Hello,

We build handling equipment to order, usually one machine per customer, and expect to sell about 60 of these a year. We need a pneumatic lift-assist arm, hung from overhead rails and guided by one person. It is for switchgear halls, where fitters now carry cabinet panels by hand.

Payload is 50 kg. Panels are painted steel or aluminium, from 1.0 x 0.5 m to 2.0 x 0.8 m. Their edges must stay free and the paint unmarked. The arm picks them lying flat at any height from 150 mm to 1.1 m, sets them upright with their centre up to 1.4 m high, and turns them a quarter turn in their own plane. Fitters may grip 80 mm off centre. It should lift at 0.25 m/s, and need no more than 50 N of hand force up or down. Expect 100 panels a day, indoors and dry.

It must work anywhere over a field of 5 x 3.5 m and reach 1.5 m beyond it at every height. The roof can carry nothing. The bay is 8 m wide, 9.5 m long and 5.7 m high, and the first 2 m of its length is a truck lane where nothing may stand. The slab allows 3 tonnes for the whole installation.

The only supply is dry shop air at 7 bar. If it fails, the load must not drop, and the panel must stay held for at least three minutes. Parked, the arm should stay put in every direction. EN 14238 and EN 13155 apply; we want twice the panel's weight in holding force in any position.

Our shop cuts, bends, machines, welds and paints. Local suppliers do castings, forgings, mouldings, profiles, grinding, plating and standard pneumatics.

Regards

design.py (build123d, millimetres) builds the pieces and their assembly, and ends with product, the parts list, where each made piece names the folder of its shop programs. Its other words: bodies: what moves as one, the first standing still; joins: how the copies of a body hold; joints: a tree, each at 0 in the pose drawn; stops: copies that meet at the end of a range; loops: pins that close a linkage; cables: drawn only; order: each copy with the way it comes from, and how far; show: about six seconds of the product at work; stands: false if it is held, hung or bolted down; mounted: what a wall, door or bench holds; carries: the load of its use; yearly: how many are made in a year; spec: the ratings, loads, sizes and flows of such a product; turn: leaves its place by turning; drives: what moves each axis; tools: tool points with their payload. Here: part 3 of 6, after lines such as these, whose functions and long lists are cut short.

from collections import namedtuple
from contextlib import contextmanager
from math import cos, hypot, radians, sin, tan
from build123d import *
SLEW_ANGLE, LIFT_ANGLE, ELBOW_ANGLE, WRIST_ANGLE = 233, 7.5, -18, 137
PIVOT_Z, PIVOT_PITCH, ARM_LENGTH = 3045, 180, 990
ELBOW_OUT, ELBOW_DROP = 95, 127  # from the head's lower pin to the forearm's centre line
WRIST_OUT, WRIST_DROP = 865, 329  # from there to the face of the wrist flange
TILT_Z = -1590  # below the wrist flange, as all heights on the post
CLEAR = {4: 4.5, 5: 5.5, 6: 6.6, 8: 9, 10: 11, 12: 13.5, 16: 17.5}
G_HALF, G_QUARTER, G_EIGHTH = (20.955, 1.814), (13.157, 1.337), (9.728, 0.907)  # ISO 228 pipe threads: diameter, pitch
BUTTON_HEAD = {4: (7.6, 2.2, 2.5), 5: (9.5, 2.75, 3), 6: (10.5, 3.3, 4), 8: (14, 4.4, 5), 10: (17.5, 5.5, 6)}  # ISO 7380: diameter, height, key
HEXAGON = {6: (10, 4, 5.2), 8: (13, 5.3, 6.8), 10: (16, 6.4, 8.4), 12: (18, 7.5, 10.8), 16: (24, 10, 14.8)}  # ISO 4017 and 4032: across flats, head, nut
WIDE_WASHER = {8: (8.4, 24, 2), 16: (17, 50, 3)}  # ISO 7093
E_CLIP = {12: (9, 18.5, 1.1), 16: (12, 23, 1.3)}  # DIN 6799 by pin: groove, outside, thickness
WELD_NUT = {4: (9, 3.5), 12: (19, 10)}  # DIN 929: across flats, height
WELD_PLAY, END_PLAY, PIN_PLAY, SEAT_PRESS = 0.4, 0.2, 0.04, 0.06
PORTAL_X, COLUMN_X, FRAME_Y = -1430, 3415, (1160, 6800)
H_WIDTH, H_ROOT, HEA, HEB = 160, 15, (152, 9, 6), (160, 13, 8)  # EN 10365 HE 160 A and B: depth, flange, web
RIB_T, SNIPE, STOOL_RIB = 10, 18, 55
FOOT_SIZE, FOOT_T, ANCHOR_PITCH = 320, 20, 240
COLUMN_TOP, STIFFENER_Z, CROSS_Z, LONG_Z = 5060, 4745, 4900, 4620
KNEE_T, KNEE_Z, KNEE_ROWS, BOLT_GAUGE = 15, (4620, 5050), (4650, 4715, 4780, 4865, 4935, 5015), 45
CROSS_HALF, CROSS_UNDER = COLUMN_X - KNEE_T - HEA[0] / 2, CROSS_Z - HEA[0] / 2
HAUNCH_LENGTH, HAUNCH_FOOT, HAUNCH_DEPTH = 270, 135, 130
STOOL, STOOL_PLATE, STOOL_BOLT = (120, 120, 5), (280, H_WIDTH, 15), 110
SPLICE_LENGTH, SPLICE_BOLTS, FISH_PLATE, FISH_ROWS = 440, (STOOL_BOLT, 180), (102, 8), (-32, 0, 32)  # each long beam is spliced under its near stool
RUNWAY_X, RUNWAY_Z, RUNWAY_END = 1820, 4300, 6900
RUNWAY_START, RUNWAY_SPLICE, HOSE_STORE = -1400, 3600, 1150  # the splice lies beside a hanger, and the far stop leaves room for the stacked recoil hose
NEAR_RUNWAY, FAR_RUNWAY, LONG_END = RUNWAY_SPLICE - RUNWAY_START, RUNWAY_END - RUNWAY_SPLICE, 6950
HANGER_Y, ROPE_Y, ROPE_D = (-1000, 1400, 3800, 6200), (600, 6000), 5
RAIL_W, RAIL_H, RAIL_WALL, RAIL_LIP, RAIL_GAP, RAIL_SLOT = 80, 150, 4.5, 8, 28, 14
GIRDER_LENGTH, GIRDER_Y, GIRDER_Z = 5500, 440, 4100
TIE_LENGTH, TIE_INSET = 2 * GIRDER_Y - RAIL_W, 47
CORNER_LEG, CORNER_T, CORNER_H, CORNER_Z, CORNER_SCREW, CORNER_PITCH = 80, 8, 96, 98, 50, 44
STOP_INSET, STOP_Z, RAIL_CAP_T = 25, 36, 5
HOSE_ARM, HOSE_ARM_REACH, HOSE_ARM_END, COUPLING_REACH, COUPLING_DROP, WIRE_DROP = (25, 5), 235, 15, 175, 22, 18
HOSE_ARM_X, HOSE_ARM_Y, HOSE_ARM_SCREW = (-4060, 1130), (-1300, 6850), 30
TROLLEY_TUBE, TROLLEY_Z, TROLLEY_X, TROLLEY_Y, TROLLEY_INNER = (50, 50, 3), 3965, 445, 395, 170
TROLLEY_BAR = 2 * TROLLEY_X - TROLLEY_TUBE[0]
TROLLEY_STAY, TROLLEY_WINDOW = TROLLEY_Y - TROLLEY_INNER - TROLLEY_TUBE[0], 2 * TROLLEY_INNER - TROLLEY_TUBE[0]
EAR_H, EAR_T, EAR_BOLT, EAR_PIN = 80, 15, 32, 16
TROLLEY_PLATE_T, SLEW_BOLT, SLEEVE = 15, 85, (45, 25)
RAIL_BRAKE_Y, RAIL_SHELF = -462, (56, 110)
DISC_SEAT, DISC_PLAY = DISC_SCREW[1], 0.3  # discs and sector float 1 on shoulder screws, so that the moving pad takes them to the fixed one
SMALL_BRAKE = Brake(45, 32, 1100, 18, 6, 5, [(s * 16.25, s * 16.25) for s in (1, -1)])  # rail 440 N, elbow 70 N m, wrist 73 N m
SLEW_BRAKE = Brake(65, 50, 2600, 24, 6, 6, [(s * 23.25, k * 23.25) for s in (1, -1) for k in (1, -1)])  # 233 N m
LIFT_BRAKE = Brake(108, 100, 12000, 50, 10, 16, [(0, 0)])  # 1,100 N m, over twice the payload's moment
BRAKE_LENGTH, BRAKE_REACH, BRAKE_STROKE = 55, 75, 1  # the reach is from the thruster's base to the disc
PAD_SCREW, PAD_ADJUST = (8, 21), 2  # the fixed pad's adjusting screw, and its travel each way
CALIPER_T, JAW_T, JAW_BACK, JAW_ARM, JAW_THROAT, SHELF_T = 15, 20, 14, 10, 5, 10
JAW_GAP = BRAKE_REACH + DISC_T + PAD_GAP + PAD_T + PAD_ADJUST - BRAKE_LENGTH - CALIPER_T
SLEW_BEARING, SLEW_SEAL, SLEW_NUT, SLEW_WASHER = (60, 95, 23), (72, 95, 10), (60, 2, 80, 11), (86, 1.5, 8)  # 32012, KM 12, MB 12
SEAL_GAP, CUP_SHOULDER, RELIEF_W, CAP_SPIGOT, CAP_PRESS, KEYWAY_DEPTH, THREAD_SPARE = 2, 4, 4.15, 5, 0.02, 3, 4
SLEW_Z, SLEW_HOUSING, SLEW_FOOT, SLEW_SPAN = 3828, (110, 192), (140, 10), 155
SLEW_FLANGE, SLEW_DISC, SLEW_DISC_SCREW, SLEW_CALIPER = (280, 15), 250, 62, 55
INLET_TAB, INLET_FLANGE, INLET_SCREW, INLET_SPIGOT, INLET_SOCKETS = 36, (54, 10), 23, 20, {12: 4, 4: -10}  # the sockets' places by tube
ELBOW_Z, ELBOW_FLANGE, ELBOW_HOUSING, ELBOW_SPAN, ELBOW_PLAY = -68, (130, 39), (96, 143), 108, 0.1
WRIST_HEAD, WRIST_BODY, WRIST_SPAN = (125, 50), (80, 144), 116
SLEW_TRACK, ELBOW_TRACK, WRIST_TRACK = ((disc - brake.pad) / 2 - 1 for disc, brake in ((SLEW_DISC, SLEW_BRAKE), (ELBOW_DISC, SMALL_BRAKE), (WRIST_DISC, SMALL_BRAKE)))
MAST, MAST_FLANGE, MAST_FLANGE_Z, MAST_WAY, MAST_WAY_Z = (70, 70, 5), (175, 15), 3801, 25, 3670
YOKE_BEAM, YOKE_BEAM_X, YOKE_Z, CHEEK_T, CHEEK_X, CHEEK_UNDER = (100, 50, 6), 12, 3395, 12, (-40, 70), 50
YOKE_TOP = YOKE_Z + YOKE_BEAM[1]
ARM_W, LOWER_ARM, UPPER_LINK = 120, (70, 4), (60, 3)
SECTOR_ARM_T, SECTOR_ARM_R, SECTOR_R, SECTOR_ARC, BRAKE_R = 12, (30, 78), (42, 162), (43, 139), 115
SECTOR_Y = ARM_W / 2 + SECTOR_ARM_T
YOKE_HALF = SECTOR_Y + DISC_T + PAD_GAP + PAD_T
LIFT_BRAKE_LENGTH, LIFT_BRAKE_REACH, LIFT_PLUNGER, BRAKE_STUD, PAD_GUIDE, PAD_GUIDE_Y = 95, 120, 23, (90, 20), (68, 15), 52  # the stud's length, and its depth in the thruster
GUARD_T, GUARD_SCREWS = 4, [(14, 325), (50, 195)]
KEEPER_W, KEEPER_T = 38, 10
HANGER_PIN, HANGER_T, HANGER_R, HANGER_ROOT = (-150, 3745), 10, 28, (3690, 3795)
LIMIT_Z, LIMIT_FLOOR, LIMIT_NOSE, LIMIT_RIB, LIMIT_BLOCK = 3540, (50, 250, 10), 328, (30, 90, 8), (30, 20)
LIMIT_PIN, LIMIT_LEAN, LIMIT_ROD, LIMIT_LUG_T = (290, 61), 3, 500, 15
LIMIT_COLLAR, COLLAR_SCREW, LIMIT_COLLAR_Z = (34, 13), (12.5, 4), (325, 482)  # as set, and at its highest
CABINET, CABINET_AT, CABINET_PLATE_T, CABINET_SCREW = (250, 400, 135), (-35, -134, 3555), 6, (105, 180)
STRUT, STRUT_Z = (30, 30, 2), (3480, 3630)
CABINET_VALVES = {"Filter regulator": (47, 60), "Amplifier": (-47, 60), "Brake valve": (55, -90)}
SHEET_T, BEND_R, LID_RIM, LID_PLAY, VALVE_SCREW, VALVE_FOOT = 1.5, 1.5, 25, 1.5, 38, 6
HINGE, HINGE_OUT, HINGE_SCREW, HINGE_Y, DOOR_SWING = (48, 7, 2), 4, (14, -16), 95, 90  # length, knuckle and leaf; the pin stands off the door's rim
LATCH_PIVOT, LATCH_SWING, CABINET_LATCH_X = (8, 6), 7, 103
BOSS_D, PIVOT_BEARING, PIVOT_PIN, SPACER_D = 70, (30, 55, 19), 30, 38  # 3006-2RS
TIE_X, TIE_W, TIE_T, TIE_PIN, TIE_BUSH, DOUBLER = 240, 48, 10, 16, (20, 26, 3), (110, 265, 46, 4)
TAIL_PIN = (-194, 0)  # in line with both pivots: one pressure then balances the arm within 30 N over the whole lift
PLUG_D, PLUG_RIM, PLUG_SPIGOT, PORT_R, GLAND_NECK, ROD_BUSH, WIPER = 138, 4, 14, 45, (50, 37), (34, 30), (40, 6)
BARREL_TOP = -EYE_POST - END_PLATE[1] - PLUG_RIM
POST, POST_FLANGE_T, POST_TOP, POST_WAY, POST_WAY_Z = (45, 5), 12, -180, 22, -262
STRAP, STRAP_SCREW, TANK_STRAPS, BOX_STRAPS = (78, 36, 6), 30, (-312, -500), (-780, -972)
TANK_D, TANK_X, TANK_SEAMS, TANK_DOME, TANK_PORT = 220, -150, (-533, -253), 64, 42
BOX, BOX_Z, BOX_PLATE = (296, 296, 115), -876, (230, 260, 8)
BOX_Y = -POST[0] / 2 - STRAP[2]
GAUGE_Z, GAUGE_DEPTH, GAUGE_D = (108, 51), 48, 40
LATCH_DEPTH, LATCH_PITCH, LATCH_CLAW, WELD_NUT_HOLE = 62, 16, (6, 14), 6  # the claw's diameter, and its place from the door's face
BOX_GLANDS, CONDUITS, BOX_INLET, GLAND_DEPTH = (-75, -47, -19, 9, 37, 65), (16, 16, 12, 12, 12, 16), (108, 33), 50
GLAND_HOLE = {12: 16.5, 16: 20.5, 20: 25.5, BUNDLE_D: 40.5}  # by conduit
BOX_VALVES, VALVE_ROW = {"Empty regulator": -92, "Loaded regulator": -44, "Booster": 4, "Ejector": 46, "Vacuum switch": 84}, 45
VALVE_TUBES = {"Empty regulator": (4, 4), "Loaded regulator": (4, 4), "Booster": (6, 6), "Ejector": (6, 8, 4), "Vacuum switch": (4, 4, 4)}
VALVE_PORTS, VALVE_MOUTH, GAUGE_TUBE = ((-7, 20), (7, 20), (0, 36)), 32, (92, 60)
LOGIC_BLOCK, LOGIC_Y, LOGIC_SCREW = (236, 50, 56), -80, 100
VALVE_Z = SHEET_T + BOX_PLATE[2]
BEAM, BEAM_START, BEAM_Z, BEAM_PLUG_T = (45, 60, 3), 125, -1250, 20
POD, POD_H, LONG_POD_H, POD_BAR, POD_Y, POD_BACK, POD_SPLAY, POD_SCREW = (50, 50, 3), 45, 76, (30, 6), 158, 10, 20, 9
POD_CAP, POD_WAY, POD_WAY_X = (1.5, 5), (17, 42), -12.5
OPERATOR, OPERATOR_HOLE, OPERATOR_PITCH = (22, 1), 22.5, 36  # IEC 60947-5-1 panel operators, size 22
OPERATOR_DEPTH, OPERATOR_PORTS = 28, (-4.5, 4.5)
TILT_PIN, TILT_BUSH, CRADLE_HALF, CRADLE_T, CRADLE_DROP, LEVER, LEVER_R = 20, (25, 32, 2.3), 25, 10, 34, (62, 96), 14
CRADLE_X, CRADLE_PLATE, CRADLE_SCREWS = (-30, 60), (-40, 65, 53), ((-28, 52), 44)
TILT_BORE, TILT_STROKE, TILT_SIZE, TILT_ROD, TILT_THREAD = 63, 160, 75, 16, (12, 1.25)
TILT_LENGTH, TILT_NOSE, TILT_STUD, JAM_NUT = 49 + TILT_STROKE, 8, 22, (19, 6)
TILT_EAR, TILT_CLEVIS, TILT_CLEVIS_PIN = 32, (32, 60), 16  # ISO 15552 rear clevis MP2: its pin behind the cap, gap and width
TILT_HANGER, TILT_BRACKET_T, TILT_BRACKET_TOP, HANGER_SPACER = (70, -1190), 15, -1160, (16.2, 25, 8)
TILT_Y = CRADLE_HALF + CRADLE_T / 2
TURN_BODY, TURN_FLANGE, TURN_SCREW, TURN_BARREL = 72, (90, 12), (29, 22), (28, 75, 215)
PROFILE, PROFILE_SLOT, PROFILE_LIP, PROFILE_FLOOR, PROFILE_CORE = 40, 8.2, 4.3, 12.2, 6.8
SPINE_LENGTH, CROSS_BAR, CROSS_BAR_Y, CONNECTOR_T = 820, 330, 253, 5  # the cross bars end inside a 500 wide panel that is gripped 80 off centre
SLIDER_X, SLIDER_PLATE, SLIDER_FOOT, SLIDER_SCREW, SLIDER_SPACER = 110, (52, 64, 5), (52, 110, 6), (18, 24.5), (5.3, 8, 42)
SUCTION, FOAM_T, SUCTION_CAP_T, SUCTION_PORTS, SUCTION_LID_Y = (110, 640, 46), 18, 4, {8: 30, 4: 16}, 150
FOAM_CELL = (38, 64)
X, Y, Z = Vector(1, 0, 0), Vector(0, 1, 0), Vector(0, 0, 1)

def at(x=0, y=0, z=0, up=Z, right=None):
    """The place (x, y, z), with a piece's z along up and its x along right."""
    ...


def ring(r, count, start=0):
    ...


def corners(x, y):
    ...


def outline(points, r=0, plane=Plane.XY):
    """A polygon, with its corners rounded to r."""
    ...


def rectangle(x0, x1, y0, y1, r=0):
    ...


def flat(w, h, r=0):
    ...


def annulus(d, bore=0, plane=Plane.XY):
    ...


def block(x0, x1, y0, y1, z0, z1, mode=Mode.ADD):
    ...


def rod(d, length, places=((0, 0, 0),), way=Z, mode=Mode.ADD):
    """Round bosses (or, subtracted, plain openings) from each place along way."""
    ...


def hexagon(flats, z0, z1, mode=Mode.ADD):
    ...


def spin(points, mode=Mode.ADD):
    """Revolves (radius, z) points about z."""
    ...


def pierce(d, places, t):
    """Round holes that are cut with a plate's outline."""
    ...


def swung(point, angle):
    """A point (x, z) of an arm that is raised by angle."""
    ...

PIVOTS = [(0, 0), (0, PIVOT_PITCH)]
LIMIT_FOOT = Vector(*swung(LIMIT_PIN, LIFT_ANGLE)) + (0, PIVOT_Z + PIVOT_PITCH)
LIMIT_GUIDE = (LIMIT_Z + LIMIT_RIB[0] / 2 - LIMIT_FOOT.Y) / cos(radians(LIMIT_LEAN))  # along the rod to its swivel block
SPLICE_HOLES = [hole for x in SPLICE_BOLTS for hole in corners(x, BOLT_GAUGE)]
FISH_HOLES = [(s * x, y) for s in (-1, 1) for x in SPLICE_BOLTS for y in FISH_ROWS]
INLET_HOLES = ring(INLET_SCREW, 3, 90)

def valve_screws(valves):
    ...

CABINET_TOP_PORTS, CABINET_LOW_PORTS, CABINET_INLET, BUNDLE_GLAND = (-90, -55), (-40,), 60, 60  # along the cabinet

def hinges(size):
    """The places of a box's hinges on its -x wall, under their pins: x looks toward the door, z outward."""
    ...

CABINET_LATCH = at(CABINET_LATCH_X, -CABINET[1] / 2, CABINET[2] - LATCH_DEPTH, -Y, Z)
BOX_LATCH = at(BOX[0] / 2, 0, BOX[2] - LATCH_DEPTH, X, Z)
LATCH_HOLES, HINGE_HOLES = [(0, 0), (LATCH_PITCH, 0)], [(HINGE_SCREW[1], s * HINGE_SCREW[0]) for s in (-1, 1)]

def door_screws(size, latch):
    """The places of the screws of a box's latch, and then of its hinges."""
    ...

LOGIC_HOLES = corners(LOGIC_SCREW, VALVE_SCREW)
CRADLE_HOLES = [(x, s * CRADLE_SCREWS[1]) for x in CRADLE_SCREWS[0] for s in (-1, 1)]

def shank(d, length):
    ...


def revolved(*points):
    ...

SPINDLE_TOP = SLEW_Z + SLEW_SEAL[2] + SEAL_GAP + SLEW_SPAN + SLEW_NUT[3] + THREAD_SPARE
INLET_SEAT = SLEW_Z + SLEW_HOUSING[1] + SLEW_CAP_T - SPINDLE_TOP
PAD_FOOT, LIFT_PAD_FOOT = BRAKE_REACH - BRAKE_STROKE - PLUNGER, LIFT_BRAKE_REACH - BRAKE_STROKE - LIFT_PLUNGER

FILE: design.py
def clevis(d):
    """DIN 71752 fork: its pin lies along y, its thread looks up."""
    with BuildPart() as piece:
        extrude(outline([(-d, 3.2 * d), (-d, -0.5 * d), (-0.5 * d, -1.15 * d), (0.5 * d, -1.15 * d), (d, -0.5 * d), (d, 3.2 * d)], plane=Plane.XZ), d, both=True)
        rod(1.65 * d, d, [(0, 0, 3 * d)])
        block(-d, d, -d / 2, d / 2, -2 * d, 2 * d, Mode.SUBTRACT)
        rod(d, 2 * d, [(0, -d, 0)], Y, Mode.SUBTRACT)
        rod(d, 2 * d, [(0, 0, 2 * d)], mode=Mode.SUBTRACT)
    return piece.part


def hose_clip(d, drop):
    with BuildPart() as piece:
        extrude(annulus(1.5 * d + 1, d + 1, Plane((0, 0, drop), z_dir=X)), 0.45 * d, both=True)
        rod(0.7 * d, drop - d / 2 - 1)
        shank(4, 6)
    return piece.part


def grommet(conduit):
    """A snap-in hose gland; z = 0 is the outside of the sheet."""
    r, t, bore = GLAND_HOLE[conduit] / 2, SHEET_T, conduit + 1
    return revolved((bore / 2, -t - 4), (r - 0.6, -t - 4), (r + 0.5, -t - 0.3), (r + 0.5, -t), (r, -t), (r, 0), (r + 3, 0), (r + 3, 6), (r + 1.5, 7), (r + 1.5, 20), (r - 1, 24), (bore / 2, 24))


def valve_foot():
    extrude(flat(2 * VALVE_SCREW + 14, 36, 4), VALVE_FOOT)
    pierce(CLEAR[5], [(-VALVE_SCREW, 0), (VALVE_SCREW, 0)], VALVE_FOOT)


def regulator(size=50, knob=True, bowl=0):
    """A pressure valve on its bracket, with its spring dome upward."""
    middle = VALVE_FOOT + size / 2
    with BuildPart() as piece:
        valve_foot()
        block(-size / 2, size / 2, -22, 22, VALVE_FOOT, VALVE_FOOT + size)
        rod(size - 6, 16, [(0, 22, middle)], Y)
        if knob:
            rod(28, 26, [(0, 38, middle)], Y)
        if bowl:
            rod(size - 10, bowl, [(0, -22, middle)], -Y)
        rod(14, size + 12, [(-size / 2 - 6, -8, middle)], X)
    return piece.part


BASE_PORT = (34, 24, 16)  # on both sides of a valve block


def valve_block(count):
    """Pilot valves on a common base."""
    with BuildPart() as piece:
        valve_foot()
        block(-28, 28, -32, 32, VALVE_FOOT, 26)
        rod(8, 2 * BASE_PORT[0], [(-BASE_PORT[0], *BASE_PORT[1:])], X)
        for k in range(count):
            y = 64 * (k + 0.5) / count - 32
            block(-26, 26, y - 28 / count, y + 28 / count, 26, 56)
            rod(8, 8, [(-15, y, 56), (15, y, 56)])
    return piece.part


def box_valve(name, length, width, height, *domes):
    """A unit of the control box, with its ports toward -x, and a stack of (diameter, height) toward the door."""
    with BuildPart() as piece:
        valve_foot()
        extrude(flat(length, width, 3), height)
        for d, (y, z) in zip(VALVE_TUBES[name], VALVE_PORTS):
            rod(d + 5, VALVE_MOUTH, [(0, -y, z)], -X)
        for d, rise in domes:
            rod(d, rise, [(0, 0, height)])
            height += rise
    return piece.part


LOGIC_TUBES = [(d, x + dx, VALVE_Z + z) for name, x in BOX_VALVES.items() for d, (dx, z) in zip(VALVE_TUBES[name], VALVE_PORTS)]
LOGIC_MOUTH = LOGIC_BLOCK[1] / 2 + 7


def logic_block():
    """A manifold with a multi-tube socket over each gland, and a port under each tube that comes down to it."""
    w, h, height = LOGIC_BLOCK
    with BuildPart() as piece:
        extrude(flat(w, 2 * VALVE_SCREW + 14, 4), VALVE_FOOT)
        pierce(CLEAR[5], LOGIC_HOLES, VALVE_FOOT)
        extrude(flat(w, h), height)
        for x in range(-105, 80, 20):
            block(x - 9, x + 9, 2 - h / 2, h / 2 - 2, height, height + 30)
        for d, x, z in [*LOGIC_TUBES, (4, *GAUGE_TUBE), (14, *BOX_INLET)]:
            rod(d + 5, LOGIC_MOUTH, [(x, 0, z - VALVE_Z)], Y)
        for x, d in zip(BOX_GLANDS, CONDUITS):
            rod(d + 8, LOGIC_MOUTH, [(x, 0, GLAND_DEPTH - VALVE_Z)], -Y)
        pierce(G_EIGHTH[0], [(LOGIC_SCREW, 0, height - 9)], 9)
    return piece.part


def shut_off_valve():
    with BuildPart() as piece:
        spin([(5, -12), (G_HALF[0] / 2, -12), (G_HALF[0] / 2, 0), (16, 0), (16, 10), (5, 10)])
        block(-25, 25, -22, 22, 10, 58)
        rod(20, 78, [(-39, 0, 34)], X)
        rod(36, 16, [(0, 0, 58)])
        block(-26, 26, -5, 5, 74, 84)
    return piece.part


def gauge():
    r = GAUGE_D / 2
    return revolved((0, -34), (5, -34), (5, -24), (r, -24), (r, 0), (r + 2.5, 0), (r + 2.5, 3), (r, 5), (r - 2, 5), (r - 2, 2), (0, 2))


def toggle_latch():
    x, z = LATCH_PIVOT
    with BuildPart() as piece:
        block(-8, 26, -10, 10, 0, 2)
        for y in (-10, 7.2):
            block(-8, 26, y, y + 2.8, 2, 9)
        rod(2.5, 20, [(x, -10, z)], Y)
        pierce(CLEAR[4], LATCH_HOLES, 2)
    return piece.part


def latch_lever():
    """Pressed at its tail, it lifts its claw out of the door's rim."""
    (x, z), claw = LATCH_PIVOT, LATCH_DEPTH + SHEET_T - LATCH_CLAW[1]
    with BuildPart() as piece:
        block(-18, claw + 5, -7, 7, z - 2, z + 2)
        rod(LATCH_CLAW[0] - 0.8, z - 0.5, [(claw, 0, 0.5)])
        rod(2.56, 14, [(x, -7, z)], Y, Mode.SUBTRACT)
        pierce(BUTTON_HEAD[4][0] + 1, LATCH_HOLES, z + 2)
    return piece.part


HINGE_PIN = SHEET_T + LID_PLAY + HINGE_OUT


def box_leaf():
    """The fixed half of a hinge, with the pin and two lugs that stop the open door."""
    length, d, t = HINGE
    with BuildPart() as piece:
        block(-22, -0.3, -length / 2, length / 2, 0, t)
        for y in (-length / 2, length / 6):
            block(-3, -0.3, y, y + length / 3, 0, HINGE_PIN)
            rod(d, length / 3, [(0, y, HINGE_PIN)], Y)
            block(-t, HINGE_OUT - t, y, y + length / 3, HINGE_PIN, HINGE_PIN + 10)
        rod(3, length, [(0, -length / 2, HINGE_PIN)], Y)
        pierce(CLEAR[4], HINGE_HOLES, t)
    return piece.part


def door_leaf():
    (length, d, t), rim = HINGE, SHEET_T + LID_PLAY
    half = length / 6 - 0.1
    with BuildPart() as piece:
        block(HINGE_OUT, 20, -length / 2, length / 2, rim, rim + t)
        block(0, HINGE_OUT, -half, half, rim, rim + t)
        rod(d, 2 * half, [(0, -half, HINGE_PIN)], Y)
        rod(3.06, 2 * half, [(0, -half, HINGE_PIN)], Y, Mode.SUBTRACT)
    return piece.part


def weld_nut(d, hole=0):
    flats, height = WELD_NUT[d]
    with BuildPart() as piece:
        hexagon(flats, 0, height)
        if hole:
            rod(hole - 0.1, 0.6, way=-Z)
        pierce(d, [(0, 0, -0.6)], height + 0.6)
    return piece.part


def edge_grommet(hole, length):
    """Rubber, a little over the hole's size; z = 0 is the outside of the wall."""
    r = hole / 2
    return revolved((r - 1.5, -length), (r + 0.3, -length), (r + 0.3, 0), (r + 3, 0), (r + 3, 2), (r - 1.5, 2))


def beam_cap():
    w, h, wall = BEAM
    with BuildPart() as piece:
        extrude(flat(w, h, 2 * wall), 3)
        extrude(flat(w - 2 * wall + 0.08, h - 2 * wall + 0.08, wall + 0.04), -12)
    return piece.part


def limit_collar():
    (d, height), (x, seat) = LIMIT_COLLAR, COLLAR_SCREW
    with BuildPart() as piece:
        extrude(annulus(d, 16.04), height)
        block(0, d, -0.8, 0.8, 0, height, Mode.SUBTRACT)
        for bore, y, way in ((8.8, seat, Y), (CLEAR[5], 0, Y), (5, 0, -Y)):
            rod(bore, d, [(x, y, height / 2)], way, Mode.SUBTRACT)
    return piece.part


def eye_bolt():
    """The guide wire runs through it along y."""
    with BuildPart() as piece:
        shank(8, 16)
        rod(20, 6)
        extrude(annulus(32, 16, Plane((0, 4, WIRE_DROP), z_dir=-Y)), 8)
    return piece.part


def hose_coupling():
    with BuildPart() as piece:
        shank(8, 16)
        block(-11, 11, -14, 14, 0, COUPLING_DROP + 11)
        rod(20, 60, [(0, -30, COUPLING_DROP)], Y)
        rod(12, 60, [(0, -30, COUPLING_DROP)], Y, Mode.SUBTRACT)
    return piece.part


def air_tank():
    (low, high), r = TANK_SEAMS, TANK_D / 2

    def vessel(wall, mode):
        with BuildSketch(Plane.XZ) as sketch:
            with Locations((0, low), (0, high)):
                Ellipse(r - wall, TANK_DOME - wall)
            add(rectangle(wall - r, r - wall, low, high))
            split(bisect_by=Plane.YZ)
        revolve(sketch.sketch, Axis.Z, mode=mode)

    pad = -TANK_X - POST[0] / 2 - STRAP[2]
    with BuildPart() as piece:
        for half, out, mode in ((45, 20, Mode.ADD), (42, 17, Mode.SUBTRACT)):
            extrude(outline([(-half - 8, 20 - r), (8 - half, -r - out), (half - 8, -r - out), (half + 8, 20 - r)]).moved(Pos(0, 0, low + 25) * Rot(0, 0, -12)), high - low - 45, mode=mode)
        vessel(0, Mode.ADD)
        rod(TANK_D + 3, 6, [(0, 0, low - 3), (0, 0, high - 3)])
        for z in TANK_STRAPS:
            block(r - 14, pad, -STRAP[0] / 2, STRAP[0] / 2, z - 10, z + 10)
            rod(6, 12, [(pad, s * STRAP_SCREW, z) for s in (-1, 1)], -X, Mode.SUBTRACT)
        rod(26, 42, [(x, y, high + TANK_DOME - 14) for x, y in ((-TANK_PORT - 20, -10), (0, 0))])
        rod(24, 20, [(0, 0, low - TANK_DOME - 14)])
        vessel(2.5, Mode.SUBTRACT)
        rod(8, 60, [(0, 0, high + TANK_DOME - 10)], mode=Mode.SUBTRACT)
    return piece.part


def operator(*head):
    """A 3/2 panel valve with the given head."""
    r = OPERATOR[0] / 2
    with BuildPart() as piece:
        spin([(0, -OPERATOR_DEPTH), (r - 2, -OPERATOR_DEPTH), (r - 2, -10), (r, -10), (r, 0), (14.5, 0), (14.5, 6), (13, 8), *head])
    return piece.part


def panel_nut():
    with BuildPart() as piece:
        extrude(annulus(28, OPERATOR[0]), 4)
        rod(3, 4, ring(14.5, 8), mode=Mode.SUBTRACT)
    return piece.part

def pod_cap():
    (w, h, wall), (t, depth) = POD, POD_CAP
    with BuildPart() as piece:
        extrude(flat(w, h, 2 * wall), t)
        extrude(flat(w - 2 * wall + 0.08, h - 2 * wall + 0.08, wall + 0.04), -depth)
        extrude(flat(*POD_WAY, 8).moved(Pos(POD_WAY_X, 0)), depth, both=True, mode=Mode.SUBTRACT)
    return piece.part


TILT_SPAN = hypot(TILT_HANGER[0] - LEVER[0], TILT_HANGER[1] - TILT_Z - LEVER[1])
TILT_SHOULDER = 4 * TILT_THREAD[0] + JAM_NUT[1] - TILT_SPAN  # of the rod, over the fork and its nut
TILT_OUT = -TILT_SHOULDER - TILT_EAR - TILT_LENGTH - TILT_NOSE  # the stroke that is left when the gripper lies level
TILT_CAP, TILT_PISTON = 17, 14
TILT_PORTS = [(0, -TILT_SIZE / 2, -TILT_EAR - z) for z in (8, TILT_LENGTH - 8)]


def tilt_cylinder():
    (gap, width), end, room = TILT_CLEVIS, -TILT_EAR - TILT_LENGTH, TILT_STROKE + TILT_PISTON
    with BuildPart() as piece:
        for z, t in ((end, TILT_CAP), (-TILT_EAR - TILT_CAP, TILT_CAP + 10)):
            extrude(flat(TILT_SIZE, TILT_SIZE, 9).moved(Pos(0, 0, z)), t)
        rod(69, TILT_LENGTH, [(0, 0, end)])
        rod(9, TILT_LENGTH, [(x, y, end) for x, y in corners(28.25, 28.25)])
        for y in (-width / 2, gap / 2):
            block(-TILT_CLEVIS_PIN, TILT_CLEVIS_PIN, y, y + (width - gap) / 2, -TILT_EAR, 0)
            rod(2 * TILT_CLEVIS_PIN, (width - gap) / 2, [(0, y, 0)], Y)
        rod(TILT_CLEVIS_PIN, width, [(0, -width / 2, 0)], Y, Mode.SUBTRACT)
        rod(G_EIGHTH[0], 8, TILT_PORTS, Y, Mode.SUBTRACT)
        rod(TILT_BORE, room, [(0, 0, -TILT_EAR - TILT_CAP)], -Z, Mode.SUBTRACT)
        rod(TILT_ROD + 0.06, room, [(0, 0, end)], mode=Mode.SUBTRACT)
    return piece.part


def tilt_piston():
    top, end, r, stud, face = -TILT_EAR - TILT_CAP - TILT_OUT, TILT_SHOULDER, TILT_ROD / 2, TILT_THREAD[0] / 2, TILT_BORE / 2 - PIN_PLAY
    return revolved((0, end - TILT_STUD), (stud, end - TILT_STUD), (stud, end), (r, end), (r, top - TILT_PISTON), (face, top - TILT_PISTON), (face, top), (0, top))


TURN_TOP = -CRADLE_DROP - CRADLE_T
TURN_FACE = TURN_TOP - TURN_BODY
TURN_PORTS = [(TURN_BARREL[0] - TURN_BARREL[1] / 2, y, TURN_TOP - TURN_BODY / 2) for y in (9 - TURN_BARREL[2], -9 - CRADLE_PLATE[2])]


def turn_cylinder():
    """Rack and pinion in a square body, with one barrel."""
    (x0, x1, half), (x, size, reach), z = CRADLE_PLATE, TURN_BARREL, TURN_TOP - TURN_BODY / 2
    with BuildPart() as piece:
        block(x0, x1, -half, half, TURN_FACE + END_PLAY, TURN_TOP)
        rod(size - 6, reach - half, [(x, -half, z)], -Y)
        rod(8, reach - half + 4, [(x + dx, -half, z + dz) for dx, dz in corners(28.25, 28.25)], -Y)
        for y in (reach - 18, half):
            extrude(flat(size, TURN_BODY - 1, 6).moved(at(x, -y, z, -Y)), 18)
        rod(22, 3, [(x, -reach, z)], Y, Mode.SUBTRACT)
        rod(G_EIGHTH[0], 8, TURN_PORTS, X, Mode.SUBTRACT)
        rod(8, 14, [(a, b, TURN_TOP) for a, b in CRADLE_HOLES], -Z, Mode.SUBTRACT)
        rod(44.06, 56, [(0, 0, TURN_FACE)], mode=Mode.SUBTRACT)
        rod(60.06, 20.2, [(0, 0, TURN_FACE + 17.9)], mode=Mode.SUBTRACT)
    return piece.part


def turn_flange():
    d, t = TURN_FLANGE
    with BuildPart() as piece:
        rod(d, t, [(0, 0, TURN_FACE - t)])
        rod(44, 55, [(0, 0, TURN_FACE)])
        rod(60, 20, [(0, 0, TURN_FACE + 18)])
        rod(8, t, [(x, y, TURN_FACE - t) for x, y in corners(*TURN_SCREW)], mode=Mode.SUBTRACT)
    return piece.part


def slot_nut():
    """For slot 8, lying along x; z = 0 is the profile's face."""
    with BuildPart() as piece:
        extrude(outline([(-8, -PROFILE_LIP), (8, -PROFILE_LIP), (8, -7), (4.6, -11), (-4.6, -11), (-8, -7)], plane=Plane.YZ), 9, both=True)
        rod(8, 12, way=-Z, mode=Mode.SUBTRACT)
    return piece.part


def cross_connector():
    half, t = PROFILE / 2, CONNECTOR_T
    with BuildPart() as piece:
        block(0, PROFILE, -half - 3, half + 3, 0, t)
        block(0, t, -half, half, 0, PROFILE - 1)
        for y in (-half - 3, half + END_PLAY):
            block(2, PROFILE, y, y + 3 - END_PLAY, 2 - PROFILE, 0)
        rod(CLEAR[8], t, [(half, 0, 0)], mode=Mode.SUBTRACT)
        rod(CLEAR[8], t, [(0, 0, half)], X, Mode.SUBTRACT)
    return piece.part


def profile_cap():
    with BuildPart() as piece:
        extrude(flat(PROFILE, PROFILE, 3), 4)
        shank(PROFILE_CORE + 0.08, 12)
    return piece.part


def star_knob():
    with BuildPart() as piece:
        shank(8, 16)
        spin([(0, 0), (7, 0), (7, 9), (16, 11), (16, 18), (14, 20), (0, 20)])
        rod(10, 20, ring(17.5, 6), mode=Mode.SUBTRACT)
    return piece.part


SUCTION_SCREWS = [(x, y + dy, 0) for y in (-CROSS_BAR_Y, CROSS_BAR_Y) for x, dy in corners(*SLIDER_SCREW)]
SUCTION_HOLES = [(x, y) for x in (-25, 25) for y in range(-280, 281, 80)]


def suction_bar():
    w, length, h = SUCTION
    with BuildPart() as piece:
        extrude(outline([(-w / 2, -h), (w / 2, -h), (w / 2, -4), (w / 2 - 4, 0), (4 - w / 2, 0), (-w / 2, -4)], plane=Plane.XZ), length / 2, both=True)
        block(4 - w / 2, w / 2 - 4, 3 - length / 2, length / 2 - 3, 3 - h, -3, Mode.SUBTRACT)
        rod(12, 17, SUCTION_SCREWS, -Z)
        rod(5, 14, SUCTION_SCREWS, -Z, Mode.SUBTRACT)
        block(-35, 35, -SUCTION_LID_Y - 25, -SUCTION_LID_Y + 25, 0, 6)
        rod(10, 3, [(x, -length / 2, -h / 2) for x in SUCTION_PORTS.values()], Y, Mode.SUBTRACT)
        rod(5, 3, [(x, y, -h) for x, y in SUCTION_HOLES], mode=Mode.SUBTRACT)
    return piece.part


def suction_foam():
    w, length, _ = SUCTION
    with BuildPart() as piece:
        extrude(flat(w, length), -FOAM_T)
        with BuildSketch():
            with Locations(SUCTION_HOLES):
                RectangleRounded(*FOAM_CELL, 6)
        extrude(amount=-FOAM_T, mode=Mode.SUBTRACT)
    return piece.part


def suction_cover(inlet=False):
    with BuildPart() as piece:
        extrude(rectangle(-SUCTION[0] / 2, SUCTION[0] / 2, -SUCTION[2], 0, 3), SUCTION_CAP_T)
        for d, x in SUCTION_PORTS.items() if inlet else ():
            rod(d + 6, 20, [(x, -SUCTION[2] / 2)])
            pierce(d, [(x, -SUCTION[2] / 2)], 20)
    return piece.part


# ================================================================ the frames of the links
def turned_by(angle):
    return Rot(0, 0, angle)


WORLD = Location()
COLUMN = turned_by(SLEW_ANGLE)
YOKE = COLUMN * Pos(0, 0, PIVOT_Z)
ARM = YOKE * Rot(0, -LIFT_ANGLE, 0)
LINK = YOKE * Pos(0, 0, PIVOT_PITCH) * Rot(0, -LIFT_ANGLE, 0)


def level_at(x):
    """A level frame at x along the lower arm."""
    return ARM * Pos(x, 0, 0) * Rot(0, LIFT_ANGLE, 0)


def aimed(frame, start, foot):
    """A frame at start (x, z), with its z pointing away from foot."""
    up = Vector(start[0] - foot[0], 0, start[1] - foot[1]).normalized()
    return frame * at(start[0], 0, start[1], up, Y.cross(up))


TIE, HEAD = level_at(TIE_X), level_at(ARM_LENGTH)
ELBOW = HEAD * Pos(ELBOW_OUT, 0, 0)
FORE = ELBOW * Pos(0, 0, -ELBOW_DROP) * turned_by(ELBOW_ANGLE)
WRIST = FORE * Pos(WRIST_OUT, 0, -WRIST_DROP)
TOOL = WRIST * turned_by(WRIST_ANGLE)
TILT = TOOL * Pos(0, 0, TILT_Z)
TAIL_AT = (swung(TAIL_PIN, LIFT_ANGLE)[0], PIVOT_Z + swung(TAIL_PIN, LIFT_ANGLE)[1])
CYLINDER = aimed(COLUMN, HANGER_PIN, TAIL_AT)
EYE_SPAN = hypot(HANGER_PIN[0] - TAIL_AT[0], HANGER_PIN[1] - TAIL_AT[1])
PISTON = CYLINDER * Pos(0, 0, -EYE_SPAN)
LIMIT = COLUMN * Pos(LIMIT_FOOT.X, 0, LIMIT_FOOT.Y) * Rot(0, LIMIT_LEAN, 0)
TILTER = aimed(TOOL * Pos(0, TILT_Y, 0), TILT_HANGER, (LEVER[0], TILT_Z + LEVER[1]))
CABINET_BACK = COLUMN * at(*CABINET_AT, -Y)
BOX_BACK = TOOL * at(0, BOX_Y, BOX_Z, -Y)
LOCK = CYLINDER * Pos(0, -PORT_R, BARREL_TOP + PLUG_RIM)
ROPE_CLIP = at(500, -402, 4018, Vector(1, -3, 2), Vector(-2, 0, 1))
TILT_CHECKS = [at(*port, -Y, Z) for port in TILT_PORTS]
TURN_CHECKS = [at(*port, -X, Y * s) for port, s in zip(TURN_PORTS, (1, -1))]
DOORS = {"cabinet": ("column", CABINET_BACK, CABINET, CABINET_LATCH), "control box": ("post", BOX_BACK, BOX, BOX_LATCH)}
BRAKES = {
    "rail brake": Pos(0, RAIL_BRAKE_Y, GIRDER_Z - BRAKE_REACH),
    "slew brake": COLUMN * turned_by(SLEW_CALIPER) * Pos(SLEW_TRACK, 0, SLEW_Z - DISC_SEAT - BRAKE_REACH),
    "lift brake": YOKE * at(0, SECTOR_Y - LIFT_BRAKE_REACH, PIVOT_PITCH + BRAKE_R, Y),
    "elbow brake": FORE * turned_by(180) * Pos(ELBOW_TRACK, 0, ELBOW_DROP + ELBOW_Z - DISC_SEAT - BRAKE_REACH),
    "wrist brake": TOOL * Pos(WRIST_TRACK, 0, -WRIST_BODY[1] - DISC_SEAT - BRAKE_REACH),
}
BRAKE_ON = {"rail brake": "trolley", "slew brake": "column", "lift brake": "column", "elbow brake": "forearm", "wrist brake": "post"}
BRAKE_SIZES = {"slew brake": SLEW_BRAKE, "lift brake": LIFT_BRAKE}


def point(frame, x=0, y=0, z=0):
    return [round(v, 4) for v in (frame * Pos(x, y, z)).position]


def heading(frame, way):
    return [round(v, 6) for v in ((frame * Pos(way)).position - frame.position).normalized()]


# ================================================================ assembly: each copy with its link, joins and way in
PLACES, BODIES, JOINS, ORDER = {}, {"portal": []}, [], []
NOW = {"body": "portal", "frame": WORLD, "steps": ORDER}


def link(body, frame):
    """What is fitted next moves with body, and is placed in frame."""
    NOW.update(body=body, frame=frame)


def copy(piece, place, body=None):
    PLACES.setdefault(piece, []).append(NOW["frame"] * place)
    name = f"{piece}-{len(PLACES[piece])}"
    BODIES.setdefault(body or NOW["body"], []).append(name)
    return name


def put(names, way, travel, then=None):
    """then: the move, square to way, that brings it in from outside first."""
    moves = {"path": [[travel * v for v in way], [then.length * v for v in heading(NOW["frame"], then)]]} if then else {"from": way, "travel": travel}
    NOW["steps"].append({"put": names, **moves})


def join(how, name, *others):
    JOINS.extend([name, other, how] for other in others)


def fit(piece, place=WORLD, way=None, travel=100, body=None, **joins):
    """Fits one copy; it comes from way, or else along its own z."""
    name = copy(piece, place, body)
    put([name], heading(NOW["frame"], way) if way else heading(NOW["frame"] * place, Z), travel)
    for how, others in joins.items():
        join(how, name, *([others] if isinstance(others, str) else others))
    return name


def fit_all(piece, places, way=None, travel=60, then=None):
    """Fits several copies that come the same way."""
    names = [copy(piece, place) for place in places]
    put(names, heading(NOW["frame"], way) if way else heading(NOW["frame"] * places[0], Z), travel, then)
    return names


def fit_unit(parts, place, way, travel):
    """Fits the parts (piece, body) of one bought unit together."""
    names = [copy(piece, place, body) for piece, body in parts]
    put(names, heading(NOW["frame"], way), travel)
    return names


@contextmanager
def bench(name, way, travel, then=None):
    """What is fitted inside is built aside, and then put in as one."""
    outer, way, NOW["steps"] = NOW["steps"], heading(NOW["frame"], way), []
    yield
    ORDER.append({"group": name, "steps": NOW["steps"]})
    NOW["steps"] = outer
    put(["@" + name], way, travel, then)


def sides(y, t, x=0, z=0):
    """Places of two upright plates of thickness t, whose inner faces lie at -y and +y."""
    return at(x, -y, z, -Y), at(x, y + t, z, -Y)


def ends(y, x=0, z=0):
    """Two places at -y and +y that look outward."""
    return at(x, -y, z, -Y), at(x, y, z, Y)


def stiffen(beam, place):
    """A pair of stiffeners; place has its z along the beam and its x along the web."""
    for angle, s in ((0, 1), (180, -1)):
        fit("Column stiffener", place * turned_by(angle), Plane(place).y_dir * s, weld=beam)


def bolt_up(holes, head, nut):
    """Upright M16 bolts with their heads at one height and their nuts at another."""
    up = Z if head > nut else -Z
    fit_all("Bolt M16x45", [at(*hole, head, up) for hole in holes])
    fit_all("Nut M16", [at(*hole, nut, -up) for hole in holes], travel=30)


def build_frame(k, y):
    legs = [Pos(PORTAL_X, y, 0) * turned_by(angle) * Pos(COLUMN_X, 0, 0) for angle in (0, 180)]
    for n, leg in enumerate(legs, 1):
        link("portal", leg)
        with bench(f"column {k}.{n}", Z, 500):
            column = fit("Portal column", at(0, 0, FOOT_T, Z, Y), X, 200)
            fit("Column foot", way=-Z, weld=column)
            fit("Column cap", at(0, 0, COLUMN_TOP - RIB_T), weld=column)
            stiffen(column, at(0, 0, STIFFENER_Z))
    link("portal", WORLD)
    with bench(f"cross beam {k}", Z, 600):
        beam = fit("Cross beam", at(PORTAL_X, y, CROSS_Z, X), Z, 200)
        for leg in legs:
            link("portal", leg * Pos(CROSS_HALF - COLUMN_X, 0, 0))
            plate = fit("Knee plate", at(0, 0, KNEE_Z[0], X), weld=beam)
            haunch = fit("Haunch", at(0, RIB_T / 2, CROSS_UNDER, -Y), -Z, 250, weld=(plate, beam))
            fit("Haunch foot", at(0, 0, CROSS_UNDER - HAUNCH_DEPTH - RIB_T), -X, 300, weld=(plate, haunch))
            for x in (-HAUNCH_LENGTH, RUNWAY_X - CROSS_HALF - STOOL_RIB, RUNWAY_X - CROSS_HALF + STOOL_RIB):
                stiffen(beam, at(x - RIB_T / 2, 0, CROSS_Z, X, Z))
    for leg in legs:
        link("portal", leg * Pos(-HEA[0] / 2, 0, 0))
        for s in (-1, 1):
            fit_all("Bolt M16x45", [at(HEA[1], s * BOLT_GAUGE, z, X) for z in KNEE_ROWS], then=Y * (s * 100))
            fit_all("Nut M16", [at(-KNEE_T, s * BOLT_GAUGE, z, -X) for z in KNEE_ROWS], travel=30, then=Y * (s * 100))


def build_long_beam(k):
    top, t, web = LONG_Z + HEB[0] / 2, STOOL_PLATE[2], HEB[2] / 2
    with bench(f"long beam {k}", -Z, 400):
        beams = [fit(piece, at(0, FRAME_Y[0], LONG_Z, Y * s, X * -s), Z, 200) for piece, s in (("Near long beam", -1), ("Far long beam", 1))]
        for s in (-1, 1):
            fit("Fish plate", at(s * web, FRAME_Y[0], LONG_Z, X * s))
        for y, foot, holes in zip(FRAME_Y, ("Splice plate", "Stool plate"), (SPLICE_HOLES, corners(STOOL_BOLT, BOLT_GAUGE))):
            stool = fit("Stool", at(0, y, top + t), weld=fit(foot, at(0, y, top, Z, Y)))
            fit("Stool plate", at(0, y, CROSS_UNDER - t), weld=stool)
            bolt_up([(x, y + dy) for dy, x in holes], top + t, top - HEB[1])
        for piece, s in (("Bolt M12x45", 1), ("Locknut M12", -1)):
            fit_all(piece, [at(s * (web + FISH_PLATE[1]), FRAME_Y[0] + y, LONG_Z + z, X * s) for y, z in FISH_HOLES])
    bolt_up([(dx, y + dy) for y in FRAME_Y for dx, dy in corners(STOOL_BOLT, BOLT_GAUGE)], CROSS_UNDER - t, CROSS_UNDER + HEA[1])
    return beams


def build_portal():
    for k, y in enumerate(FRAME_Y, 1):
        build_frame(k, y)
    top = RUNWAY_Z + RAIL_H
    for k, x in enumerate((PORTAL_X - RUNWAY_X, PORTAL_X + RUNWAY_X), 1):
        link("portal", Pos(x, 0, 0))
        beams = build_long_beam(k)
        with bench(f"runway {k}", -Y, NEAR_RUNWAY + FAR_RUNWAY):
            runways = [fit(piece, at(0, RUNWAY_SPLICE, RUNWAY_Z, Y * s, X * -s), Z, 200) for piece, s in (("Runway", -1), ("Far runway", 1))]
            fit("Rail joint", at(0, RUNWAY_SPLICE, top, Z, Y), Y, FAR_RUNWAY + 200, clamp=runways)
            for y in sorted(HANGER_Y + ROPE_Y, key=lambda y: abs(y - RUNWAY_SPLICE)):
                far, place = y > RUNWAY_SPLICE, at(0, y, top, Z, Y)
                way_in = (Y, RUNWAY_END - y + 100) if far else (-Y, y - RUNWAY_START + 100)
                if y in HANGER_Y:
                    fit("Rail hanger", place, *way_in, clamp=(runways[far], beams[y > FRAME_Y[0]]))
                else:
                    fit("Rail nut", place, *way_in)
                    fit("Wide washer M8", place)
                    fit("Eye bolt", place * Pos(0, 0, WIDE_WASHER[8][2]))
            if k == 2:
                for y, s in zip(HOSE_ARM_Y, (-1, 1)):
                    hose_arm(at(0, y, top, Z, -X), Y * s, s > 0)


def hose_arm(place, end, fed):
    screws = [place * Pos(0, s * HOSE_ARM_SCREW, 0) for s in (-1, 1)]
    fit_all("Rail nut", [screw * turned_by(90) for screw in screws], end, 280)
    fit("Hose arm", place)
    fit_all("Cap screw M8x20", [screw * Pos(0, 0, HOSE_ARM[1]) for screw in screws])
    for piece, x in (("Eye bolt", HOSE_ARM_REACH), ("Hose coupling", COUPLING_REACH))[:1 + fed]:
        fit(piece, place * at(x, 0, 0, -Z))
        fit("Locknut M8", place * Pos(x, 0, HOSE_ARM[1]))


def rail_end(rail, place, inset=STOP_INSET, side=1, nutted=True):
    """Buffer, bolt and cap; place lies at the foot of the rail's end, with z outward and y up. The bolt's head is on side."""
    link(NOW["body"], place)
    fit("Rail buffer", at(RAIL_WALL - RAIL_W / 2 + 0.5, STOP_Z, -inset, X, -Z), Z, inset + 100)
    fit("Bolt M12x100", at(side * RAIL_W / 2, STOP_Z, -inset, X * side), travel=115)
    if nutted:
        fit("Locknut M12", at(-RAIL_W / 2, STOP_Z, -inset, -X), travel=30)
    fit("Rail cap", press=rail)


def build_bridge():
    link("bridge", Pos(PORTAL_X, 0, GIRDER_Z))
    tie_x, ties = GIRDER_LENGTH / 2 - TIE_INSET, {}
    with bench("bridge", -Y, GIRDER_Y - RUNWAY_START + 300):
        girders = [fit("Girder", at(GIRDER_LENGTH / 2, -GIRDER_Y, 0, -X, -Y), Z, 200)]
        for s in (-1, 1):
            with bench(f"end tie {s + 2}", Z, 200):
                ties[s] = fit("End tie", at(s * tie_x, s * TIE_LENGTH / 2, 0, Y * -s, X * s), Z, 200)
                for sy in (-1, 1):
                    fit("Stop nut plate", at(s * tie_x, sy * TIE_LENGTH / 2, STOP_Z, Y * -sy, X * s), Y * sy)
        girders.append(fit("Girder", at(-GIRDER_LENGTH / 2, GIRDER_Y, 0, X), Z, 200))
        for sx, sy in corners(1, 1):
            corner = at(sx * (tie_x - RAIL_W / 2), sy * TIE_LENGTH / 2, CORNER_Z, Z * (sx * sy), X * -sx)
            rows = {girders[sy > 0]: [corner * at(CORNER_SCREW, 0, s * CORNER_PITCH / 2, Y) for s in (-1, 1)],
                    ties[sx]: [corner * at(0, CORNER_SCREW, s * CORNER_PITCH / 2, X) for s in (-1, 1)]}
            for rail, holes in rows.items():
                join("crimp", rail, *fit_all("Rivet nut", holes, travel=20))
            fit("Corner bracket", corner, Z, 200)
            for holes in rows.values():
                fit_all("Cap screw M6x25", [hole * Pos(0, 0, CORNER_T) for hole in holes], travel=150)
            fit("Bridge carriage", at(sx * RUNWAY_X, sy * GIRDER_Y, RUNWAY_Z - GIRDER_Z, Z, Y), X * sx, GIRDER_LENGTH / 2 - RUNWAY_X + 100, clamp=girders[sy > 0])
        for x, s in zip(HOSE_ARM_X, (-1, 1)):
            hose_arm(at(x - PORTAL_X, GIRDER_Y, RAIL_H, Z, -Y), X * s, s > 0)
    link("portal", WORLD)
    for k, x in enumerate((PORTAL_X - RUNWAY_X, PORTAL_X + RUNWAY_X), 1):
        rail_end(f"Runway-{k}", at(x, RUNWAY_START, RUNWAY_Z, -Y, X))
        rail_end(f"Far runway-{k}", at(x, RUNWAY_END, RUNWAY_Z, Y, -X), HOSE_STORE)
    build_trolley()
    link("bridge", WORLD)
    for girder, s in zip(girders, (-1, 1)):
        for way in (-1, 1):
            rail_end(girder, at(PORTAL_X + way * GIRDER_LENGTH / 2, s * GIRDER_Y, GIRDER_Z, X * way, Y * way), side=s * way, nutted=False)


def thruster(name, pieces=("Brake cylinder", "Brake piston", "Pad plunger"), foot=PAD_FOOT):
    """The thruster of a brake, with its moving pad; the frame is the brake's."""
    fit_unit(((pieces[0], None), (pieces[1], name)), WORLD, Z, 100)
    fit(pieces[2], at(0, 0, foot), travel=20, body=name)


def brake_screws(brake):
    fit_all(f"Cap screw M{brake.screw}x75", [at(x, y, -SHELF_T, -Z) for x, y in brake.screws], travel=85)


def caliper(name, body, brake=SMALL_BRAKE, travel=150, then=None):
    pieces = [("slew " * (brake is SLEW_BRAKE) + piece).capitalize() for piece in ("brake cylinder", "brake piston", "pad plunger", "caliper plate", "caliper jaw", "brake pad")]
    arm = BRAKE_LENGTH + CALIPER_T + JAW_GAP
    link(body, BRAKES[name])
    with bench(name, X, travel, then):
        thruster(name, pieces)
        with bench(name + " caliper", Z, 60):
            plate = fit(pieces[3], at(0, 0, BRAKE_LENGTH))
            fit(pieces[4], at(0, JAW_T / 2, BRAKE_LENGTH + CALIPER_T, -Y), Z, weld=plate)
            fit(pieces[5], at(0, 0, arm - PAD_ADJUST, -Z), travel=60)
            fit("Nut M8", at(0, 0, arm + JAW_ARM), travel=20)
    brake_screws(brake)


def lock_up(name, z, washer, travel):
    """The tab washer and the locknut of a swivel; the nut is turned by an axial socket."""
    fit(f"{name} tab washer", at(0, 0, z), travel=travel)
    fit(f"{name} locknut", at(0, 0, z + washer[1]), travel=travel)


def bearings(name, housing, turning, z, seal, span):
    """Presses cups, cones and the seal into a housing whose foot lies at z."""
    low, parts = z + seal[2] + SEAL_GAP, ((f"{name} bearing cup", None), (f"{name} bearing cone", turning))
    lower, upper = fit_unit(parts, at(0, 0, low), -Z, 60), fit_unit(parts, at(0, 0, low + span, -Z), Z, 80)
    join("press", housing, lower[0], upper[0])
    fit(f"{name} seal", at(0, 0, z), -Z, 30, press=housing)
    return low + span


def floating_disc(piece, z, screws):
    """A brake disc that hangs on shoulder screws under the face at z."""
    fit(piece, at(0, 0, z - DISC_SEAT), -Z)
    fit_all("Disc screw", [at(x, y, z, -Z) for x, y in screws])


SWIVELS = {}


def build_trolley():
    link("trolley", WORLD)
    size = TROLLEY_TUBE[0]
    z, half = TROLLEY_Z + size / 2, TROLLEY_BAR / 2
    with bench("trolley", X, PORTAL_X + GIRDER_LENGTH / 2 + TROLLEY_X + 200):
        rails = [fit("Trolley bar", at(-TROLLEY_X, -half, z, Y), Z)]
        bars = [fit("Trolley bar", at(-half, y, z, X), Z, weld=rails) for y in (-TROLLEY_Y, -TROLLEY_INNER, TROLLEY_INNER, TROLLEY_Y)]
        rails.append(fit("Trolley bar", at(TROLLEY_X, -half, z, Y), Z, weld=bars))
        trimmers = []
        for x in (-TROLLEY_INNER, TROLLEY_INNER):
            fit("Trolley stay", at(x, size / 2 - TROLLEY_Y, z, Y), Z, weld=bars[:2])
            trimmers.append(fit("Trolley trimmer", at(x, -TROLLEY_WINDOW / 2, z, Y), Z, weld=bars[1:3]))
            fit("Trolley stay", at(x, TROLLEY_INNER + size / 2, z, Y), Z, weld=bars[2:])
        fit("Trolley plate", at(0, 0, TROLLEY_Z), weld=trimmers + bars[1:3])
        for sx, sy in corners(1, 1):
            with bench(f"ear {sx + 2}.{sy + 2}", Y * sy, 50):
                ear = fit("Trolley ear", at(sx * TROLLEY_X, sy * half, TROLLEY_Z, Y * sy, X * -sy), weld=rails[sx > 0])
                fit("Weld nut M12", at(sx * TROLLEY_X, sy * half, TROLLEY_Z + EAR_BOLT, Y * -sy), weld=ear)
        fit("Rail brake shelf", BRAKES["rail brake"] * Pos(0, 0, -SHELF_T), weld=bars[0])
        for sx, sy in corners(1, 1):
            fit("Trolley carriage" if sx == sy else "Eye carriage", at(sx * TROLLEY_X, sy * GIRDER_Y, GIRDER_Z, Z, X * sx), Y * sy)
            fit("Carriage screw", at(sx * TROLLEY_X, sy * half, TROLLEY_Z + EAR_BOLT, Y * sy))
        for angle in (0, 180):
            NOW["steps"].append({"put": [copy("Rope clip", turned_by(angle) * ROPE_CLIP)], "in_place": "threaded"})
        with bench("slew housing", -Z, 200):
            housing = fit("Slew housing", at(0, 0, SLEW_Z))
            fit("Slew flange", at(0, 0, TROLLEY_Z - SLEW_FLANGE[1]), weld=housing)
            SWIVELS["slew"] = (housing, bearings("Slew", housing, "column", SLEW_Z, SLEW_SEAL, SLEW_SPAN))
        holes, under = corners(SLEW_BOLT, SLEW_BOLT), TROLLEY_Z - SLEW_FLANGE[1]
        fit_all("Slew sleeve", [at(*hole, under, -Z) for hole in holes])
        fit_all("Bolt M16x80", [at(*hole, under - SLEEVE[1], -Z) for hole in holes], travel=100)
        fit_all("Locknut M16", [at(*hole, TROLLEY_Z + TROLLEY_PLATE_T) for hole in holes])
        floating_disc("Slew disc", SLEW_Z, ring(SLEW_DISC_SCREW, 6))
        link("trolley", BRAKES["rail brake"])
        thruster("rail brake")
        fit("Caliper plate", at(0, 0, BRAKE_LENGTH))
        brake_screws(SMALL_BRAKE)


def enclosure(name):
    """A box with the weld nuts of its latch and hinges."""
    with bench(name, Z, 200):
        box = fit(name.capitalize())
        for place in door_screws(*DOORS[name][2:]):
            fit("Weld nut", place * at(0, 0, -SHEET_T, -Z), travel=20, weld=box)
    return box


def door(name):
    size, latch = DOORS[name][2:]
    with bench(f"{name} door", Z, 100):
        panel = fit(f"{name.capitalize()} door", at(0, 0, size[2] + SHEET_T, -Z), Z, body=f"{name} door")
        for place in hinges(size):
            join("weld", panel, fit_unit((("Door leaf", f"{name} door"), ("Box leaf", None)), place, -X, 30)[0])
    fit_unit((("Toggle latch", None), ("Latch lever", f"{name} latch")), latch, Plane(latch).z_dir, 30)
    for place in door_screws(size, latch):
        fit("Button screw M4x8", place * Pos(0, 0, HINGE[2]), travel=25)

def build_column():
    housing, nut_z = SWIVELS["slew"]
    link("column", COLUMN)
    with bench("column", -Z, 300):
        flange = fit("Mast flange", at(0, 0, MAST_FLANGE_Z) * turned_by(SLEW_CALIPER))
        shaft = fit("Slew spindle", at(0, 0, MAST_FLANGE_Z + MAST_FLANGE[1]), travel=150, weld=flange)
        mast = fit("Mast", at(0, 0, YOKE_TOP), -Z, 150, weld=(flange, shaft))
        beam = fit("Yoke beam", at(YOKE_BEAM_X, YOKE_HALF, YOKE_Z + YOKE_BEAM[1] / 2, -Y), -Z, weld=mast)
        for piece, place, s in zip(("Yoke cheek", "Brake cheek"), sides(YOKE_HALF, CHEEK_T, z=PIVOT_Z), (-1, 1)):
            fit(piece, place, Y * s, weld=beam)
        fit("Pad guide", at(0, PAD_GUIDE_Y + PAD_GUIDE[1], PIVOT_Z + PIVOT_PITCH + BRAKE_R, -Y), -X, weld=beam)
        for place, s in zip(sides(MAST[1] / 2, HANGER_T, *HANGER_PIN), (-1, 1)):
            fit("Cylinder hanger", place, Y * s, weld=mast)
        floor = fit("Limit floor", at(0, 0, LIMIT_Z), X, weld=mast)
        for place in sides(LIMIT_FLOOR[0] / 2, LIMIT_RIB[2], z=LIMIT_Z):
            fit("Limit rib", place, X, 350, weld=(floor, mast))
        fit("Slew shelf", COLUMN.inverse() * BRAKES["slew brake"] * Pos(0, 0, -SHELF_T), Vector(1, 1, 0), weld=mast)
        struts = [fit("Cabinet strut", at(0, -MAST[1] / 2, z, -Y), weld=mast) for z in STRUT_Z]
        link("column", CABINET_BACK)
        fit("Cabinet plate", at(0, 0, -CABINET_PLATE_T), weld=struts)
        link("column", COLUMN)
        fit("Mast grommet", at(0, -MAST[1] / 2, MAST_WAY_Z, -Y), travel=20, press=mast)
        link("column", YOKE)
        fit("Lift brake pad", at(0, YOKE_HALF, PIVOT_PITCH + BRAKE_R, -Y), travel=60)
        fit("Brake guard", at(0, YOKE_HALF + CHEEK_T + GUARD_T, 0, -Y), Y)
        fit_all("Button screw M6x10", [at(x, YOKE_HALF + CHEEK_T + GUARD_T, z, Y) for x, z in GUARD_SCREWS])
        link("column", BRAKES["lift brake"])
        with bench("lift brake", -Z, 22, then=X * -150):
            thruster("lift brake", ("Lift brake cylinder", "Lift brake piston", "Lift pad plunger"), LIFT_PAD_FOOT)
        cheek_face = LIFT_BRAKE_REACH - SECTOR_Y - YOKE_HALF  # two nuts on the far cheek set the pad's gap
        fit("Nut M16", at(0, 0, cheek_face), -X)
        fit("Brake stud", at(0, 0, BRAKE_STUD[1] - BRAKE_STUD[0], -Z))
        fit("Nut M16", at(0, 0, cheek_face - CHEEK_T, -Z))
        link("column", CABINET_BACK)
        h, cabinet = CABINET[1], enclosure("cabinet")
        fit_all("Button screw M6x8", [at(x, y, SHEET_T) for x, y in corners(*CABINET_SCREW)], travel=160)
        fit("Shut-off valve", at(CABINET_INLET, h / 2, GLAND_DEPTH, Y))
        fit("Bulkhead nut", at(CABINET_INLET, h / 2 - SHEET_T, GLAND_DEPTH, -Y), travel=20)
        for s, ports in ((1, CABINET_TOP_PORTS), (-1, CABINET_LOW_PORTS)):
            for x in ports:
                fit("Hose gland 16", at(x, s * h / 2, GLAND_DEPTH, Y * s), travel=30, snap=cabinet)
        fit("Hose gland 40", at(BUNDLE_GLAND, -h / 2, GLAND_DEPTH, -Y), snap=cabinet)
        for name, (x, y) in CABINET_VALVES.items():
            fit(name, at(x, y, SHEET_T), travel=160)
        fit_all("Cap screw M5x14", [at(x, y, SHEET_T + VALVE_FOOT) for x, y in valve_screws(CABINET_VALVES)], travel=160)
        door("cabinet")
        link("limit block", LIMIT * Pos(0, 0, LIMIT_GUIDE))
        fit("Limit block", at(up=-Y), Z)
        for place in ends(LIMIT_FLOOR[0] / 2 - END_PLAY):
            fit("Shoulder screw", place, travel=40)
        link("limit rod", LIMIT)
        neck, nut_h = 4 * 16, HEXAGON[16][2]
        fit("Limit rod", at(0, 0, LIMIT_ROD), travel=300)
        fit("Limit collar", at(0, 0, LIMIT_COLLAR_Z[0]), travel=200, body="limit collar")
        fit("Cap screw M5x12", at(*COLLAR_SCREW, LIMIT_COLLAR_Z[0] + LIMIT_COLLAR[1] / 2, Y), travel=25, body="limit collar")
        for piece, z in (("Nut M16", neck + nut_h + WIDE_WASHER[16][2]), ("Wide washer M16", neck + nut_h), ("Nut M16", neck), ("Limit clevis", 0)):
            fit(piece, at(0, 0, z), -Z)
    link("column", COLUMN)
    lock_up("Slew", nut_z, SLEW_WASHER, 60)
    link("trolley", WORLD)
    fit("Slew cap", at(0, 0, SLEW_Z + SLEW_HOUSING[1]), press=housing)
    put([copy("Inlet body", at(0, 0, SPINDLE_TOP)), copy("Inlet stem", COLUMN * at(0, 0, SPINDLE_TOP), "column")], [0, 0, 1], 60)
    for x, y in INLET_HOLES:
        fit("Button screw M4x16", COLUMN * at(x, y, SPINDLE_TOP + INLET_FLANGE[1]), travel=80, body="column")
    fit("Cap screw M6x10", at(0, -INLET_TAB, SPINDLE_TOP + INLET_SEAT + 3))
    caliper("slew brake", "column", SLEW_BRAKE)


def weld_arm(tube_piece):
    """A tube with its two bosses and doublers."""
    tube = fit(tube_piece, at(0, 0, 0, X), Z)
    bosses = [fit("Pivot boss", at(x, 0, 0, Y), X * s, weld=tube) for x, s in ((0, -1), (ARM_LENGTH, 1))]
    for place, s in zip(sides(ARM_W / 2, DOUBLER[3]), (-1, 1)):
        fit("Arm doubler", place, Y * s, weld=tube)
    return tube, list(zip(bosses, (0, ARM_LENGTH), ("column", "head")))


def arm_bearings(bosses):
    for boss, x, body in bosses:
        for place, s in zip(ends(ARM_W / 2 - PIVOT_BEARING[2], x), (-1, 1)):
            outer, _ = fit_unit((("Pivot bearing outer", None), ("Pivot bearing inner", body)), place, Y * s, 40)
            join("press", boss, outer)


def pin_up(pin_piece, spacer_piece, half, free):
    """Spacers, pins and keeper bars of two pivots; the spacers come in from free."""
    for _, z in PIVOTS:
        for place in ends(ARM_W / 2, z=z):
            fit(spacer_piece, place, free, 250)
        fit(pin_piece, at(0, 0, z, Y), travel=2 * half + 20)
    for place, s in zip(sides(half, KEEPER_T), (-1, 1)):
        fit("Keeper bar", place, Y * s)
        fit_all("Button screw M10x25", [at(0, s * (half + KEEPER_T), z, Y * s) for _, z in PIVOTS])


def end_washers(half, x=0, z=0):
    for place in ends(half, x, z):
        fit("Wide washer M8", place, travel=20)
        fit("Button screw M8x16", place * Pos(0, 0, WIDE_WASHER[8][2]), travel=25)


def clip_pin(piece, d, grip, x=0, z=0):
    fit(piece, at(x, grip / 2, z, Y), travel=60)
    fit(f"E-clip {E_CLIP[d][0]}", at(x, -grip / 2 - END_PLAY - 0.025, z, -Y, -X), X, 40)
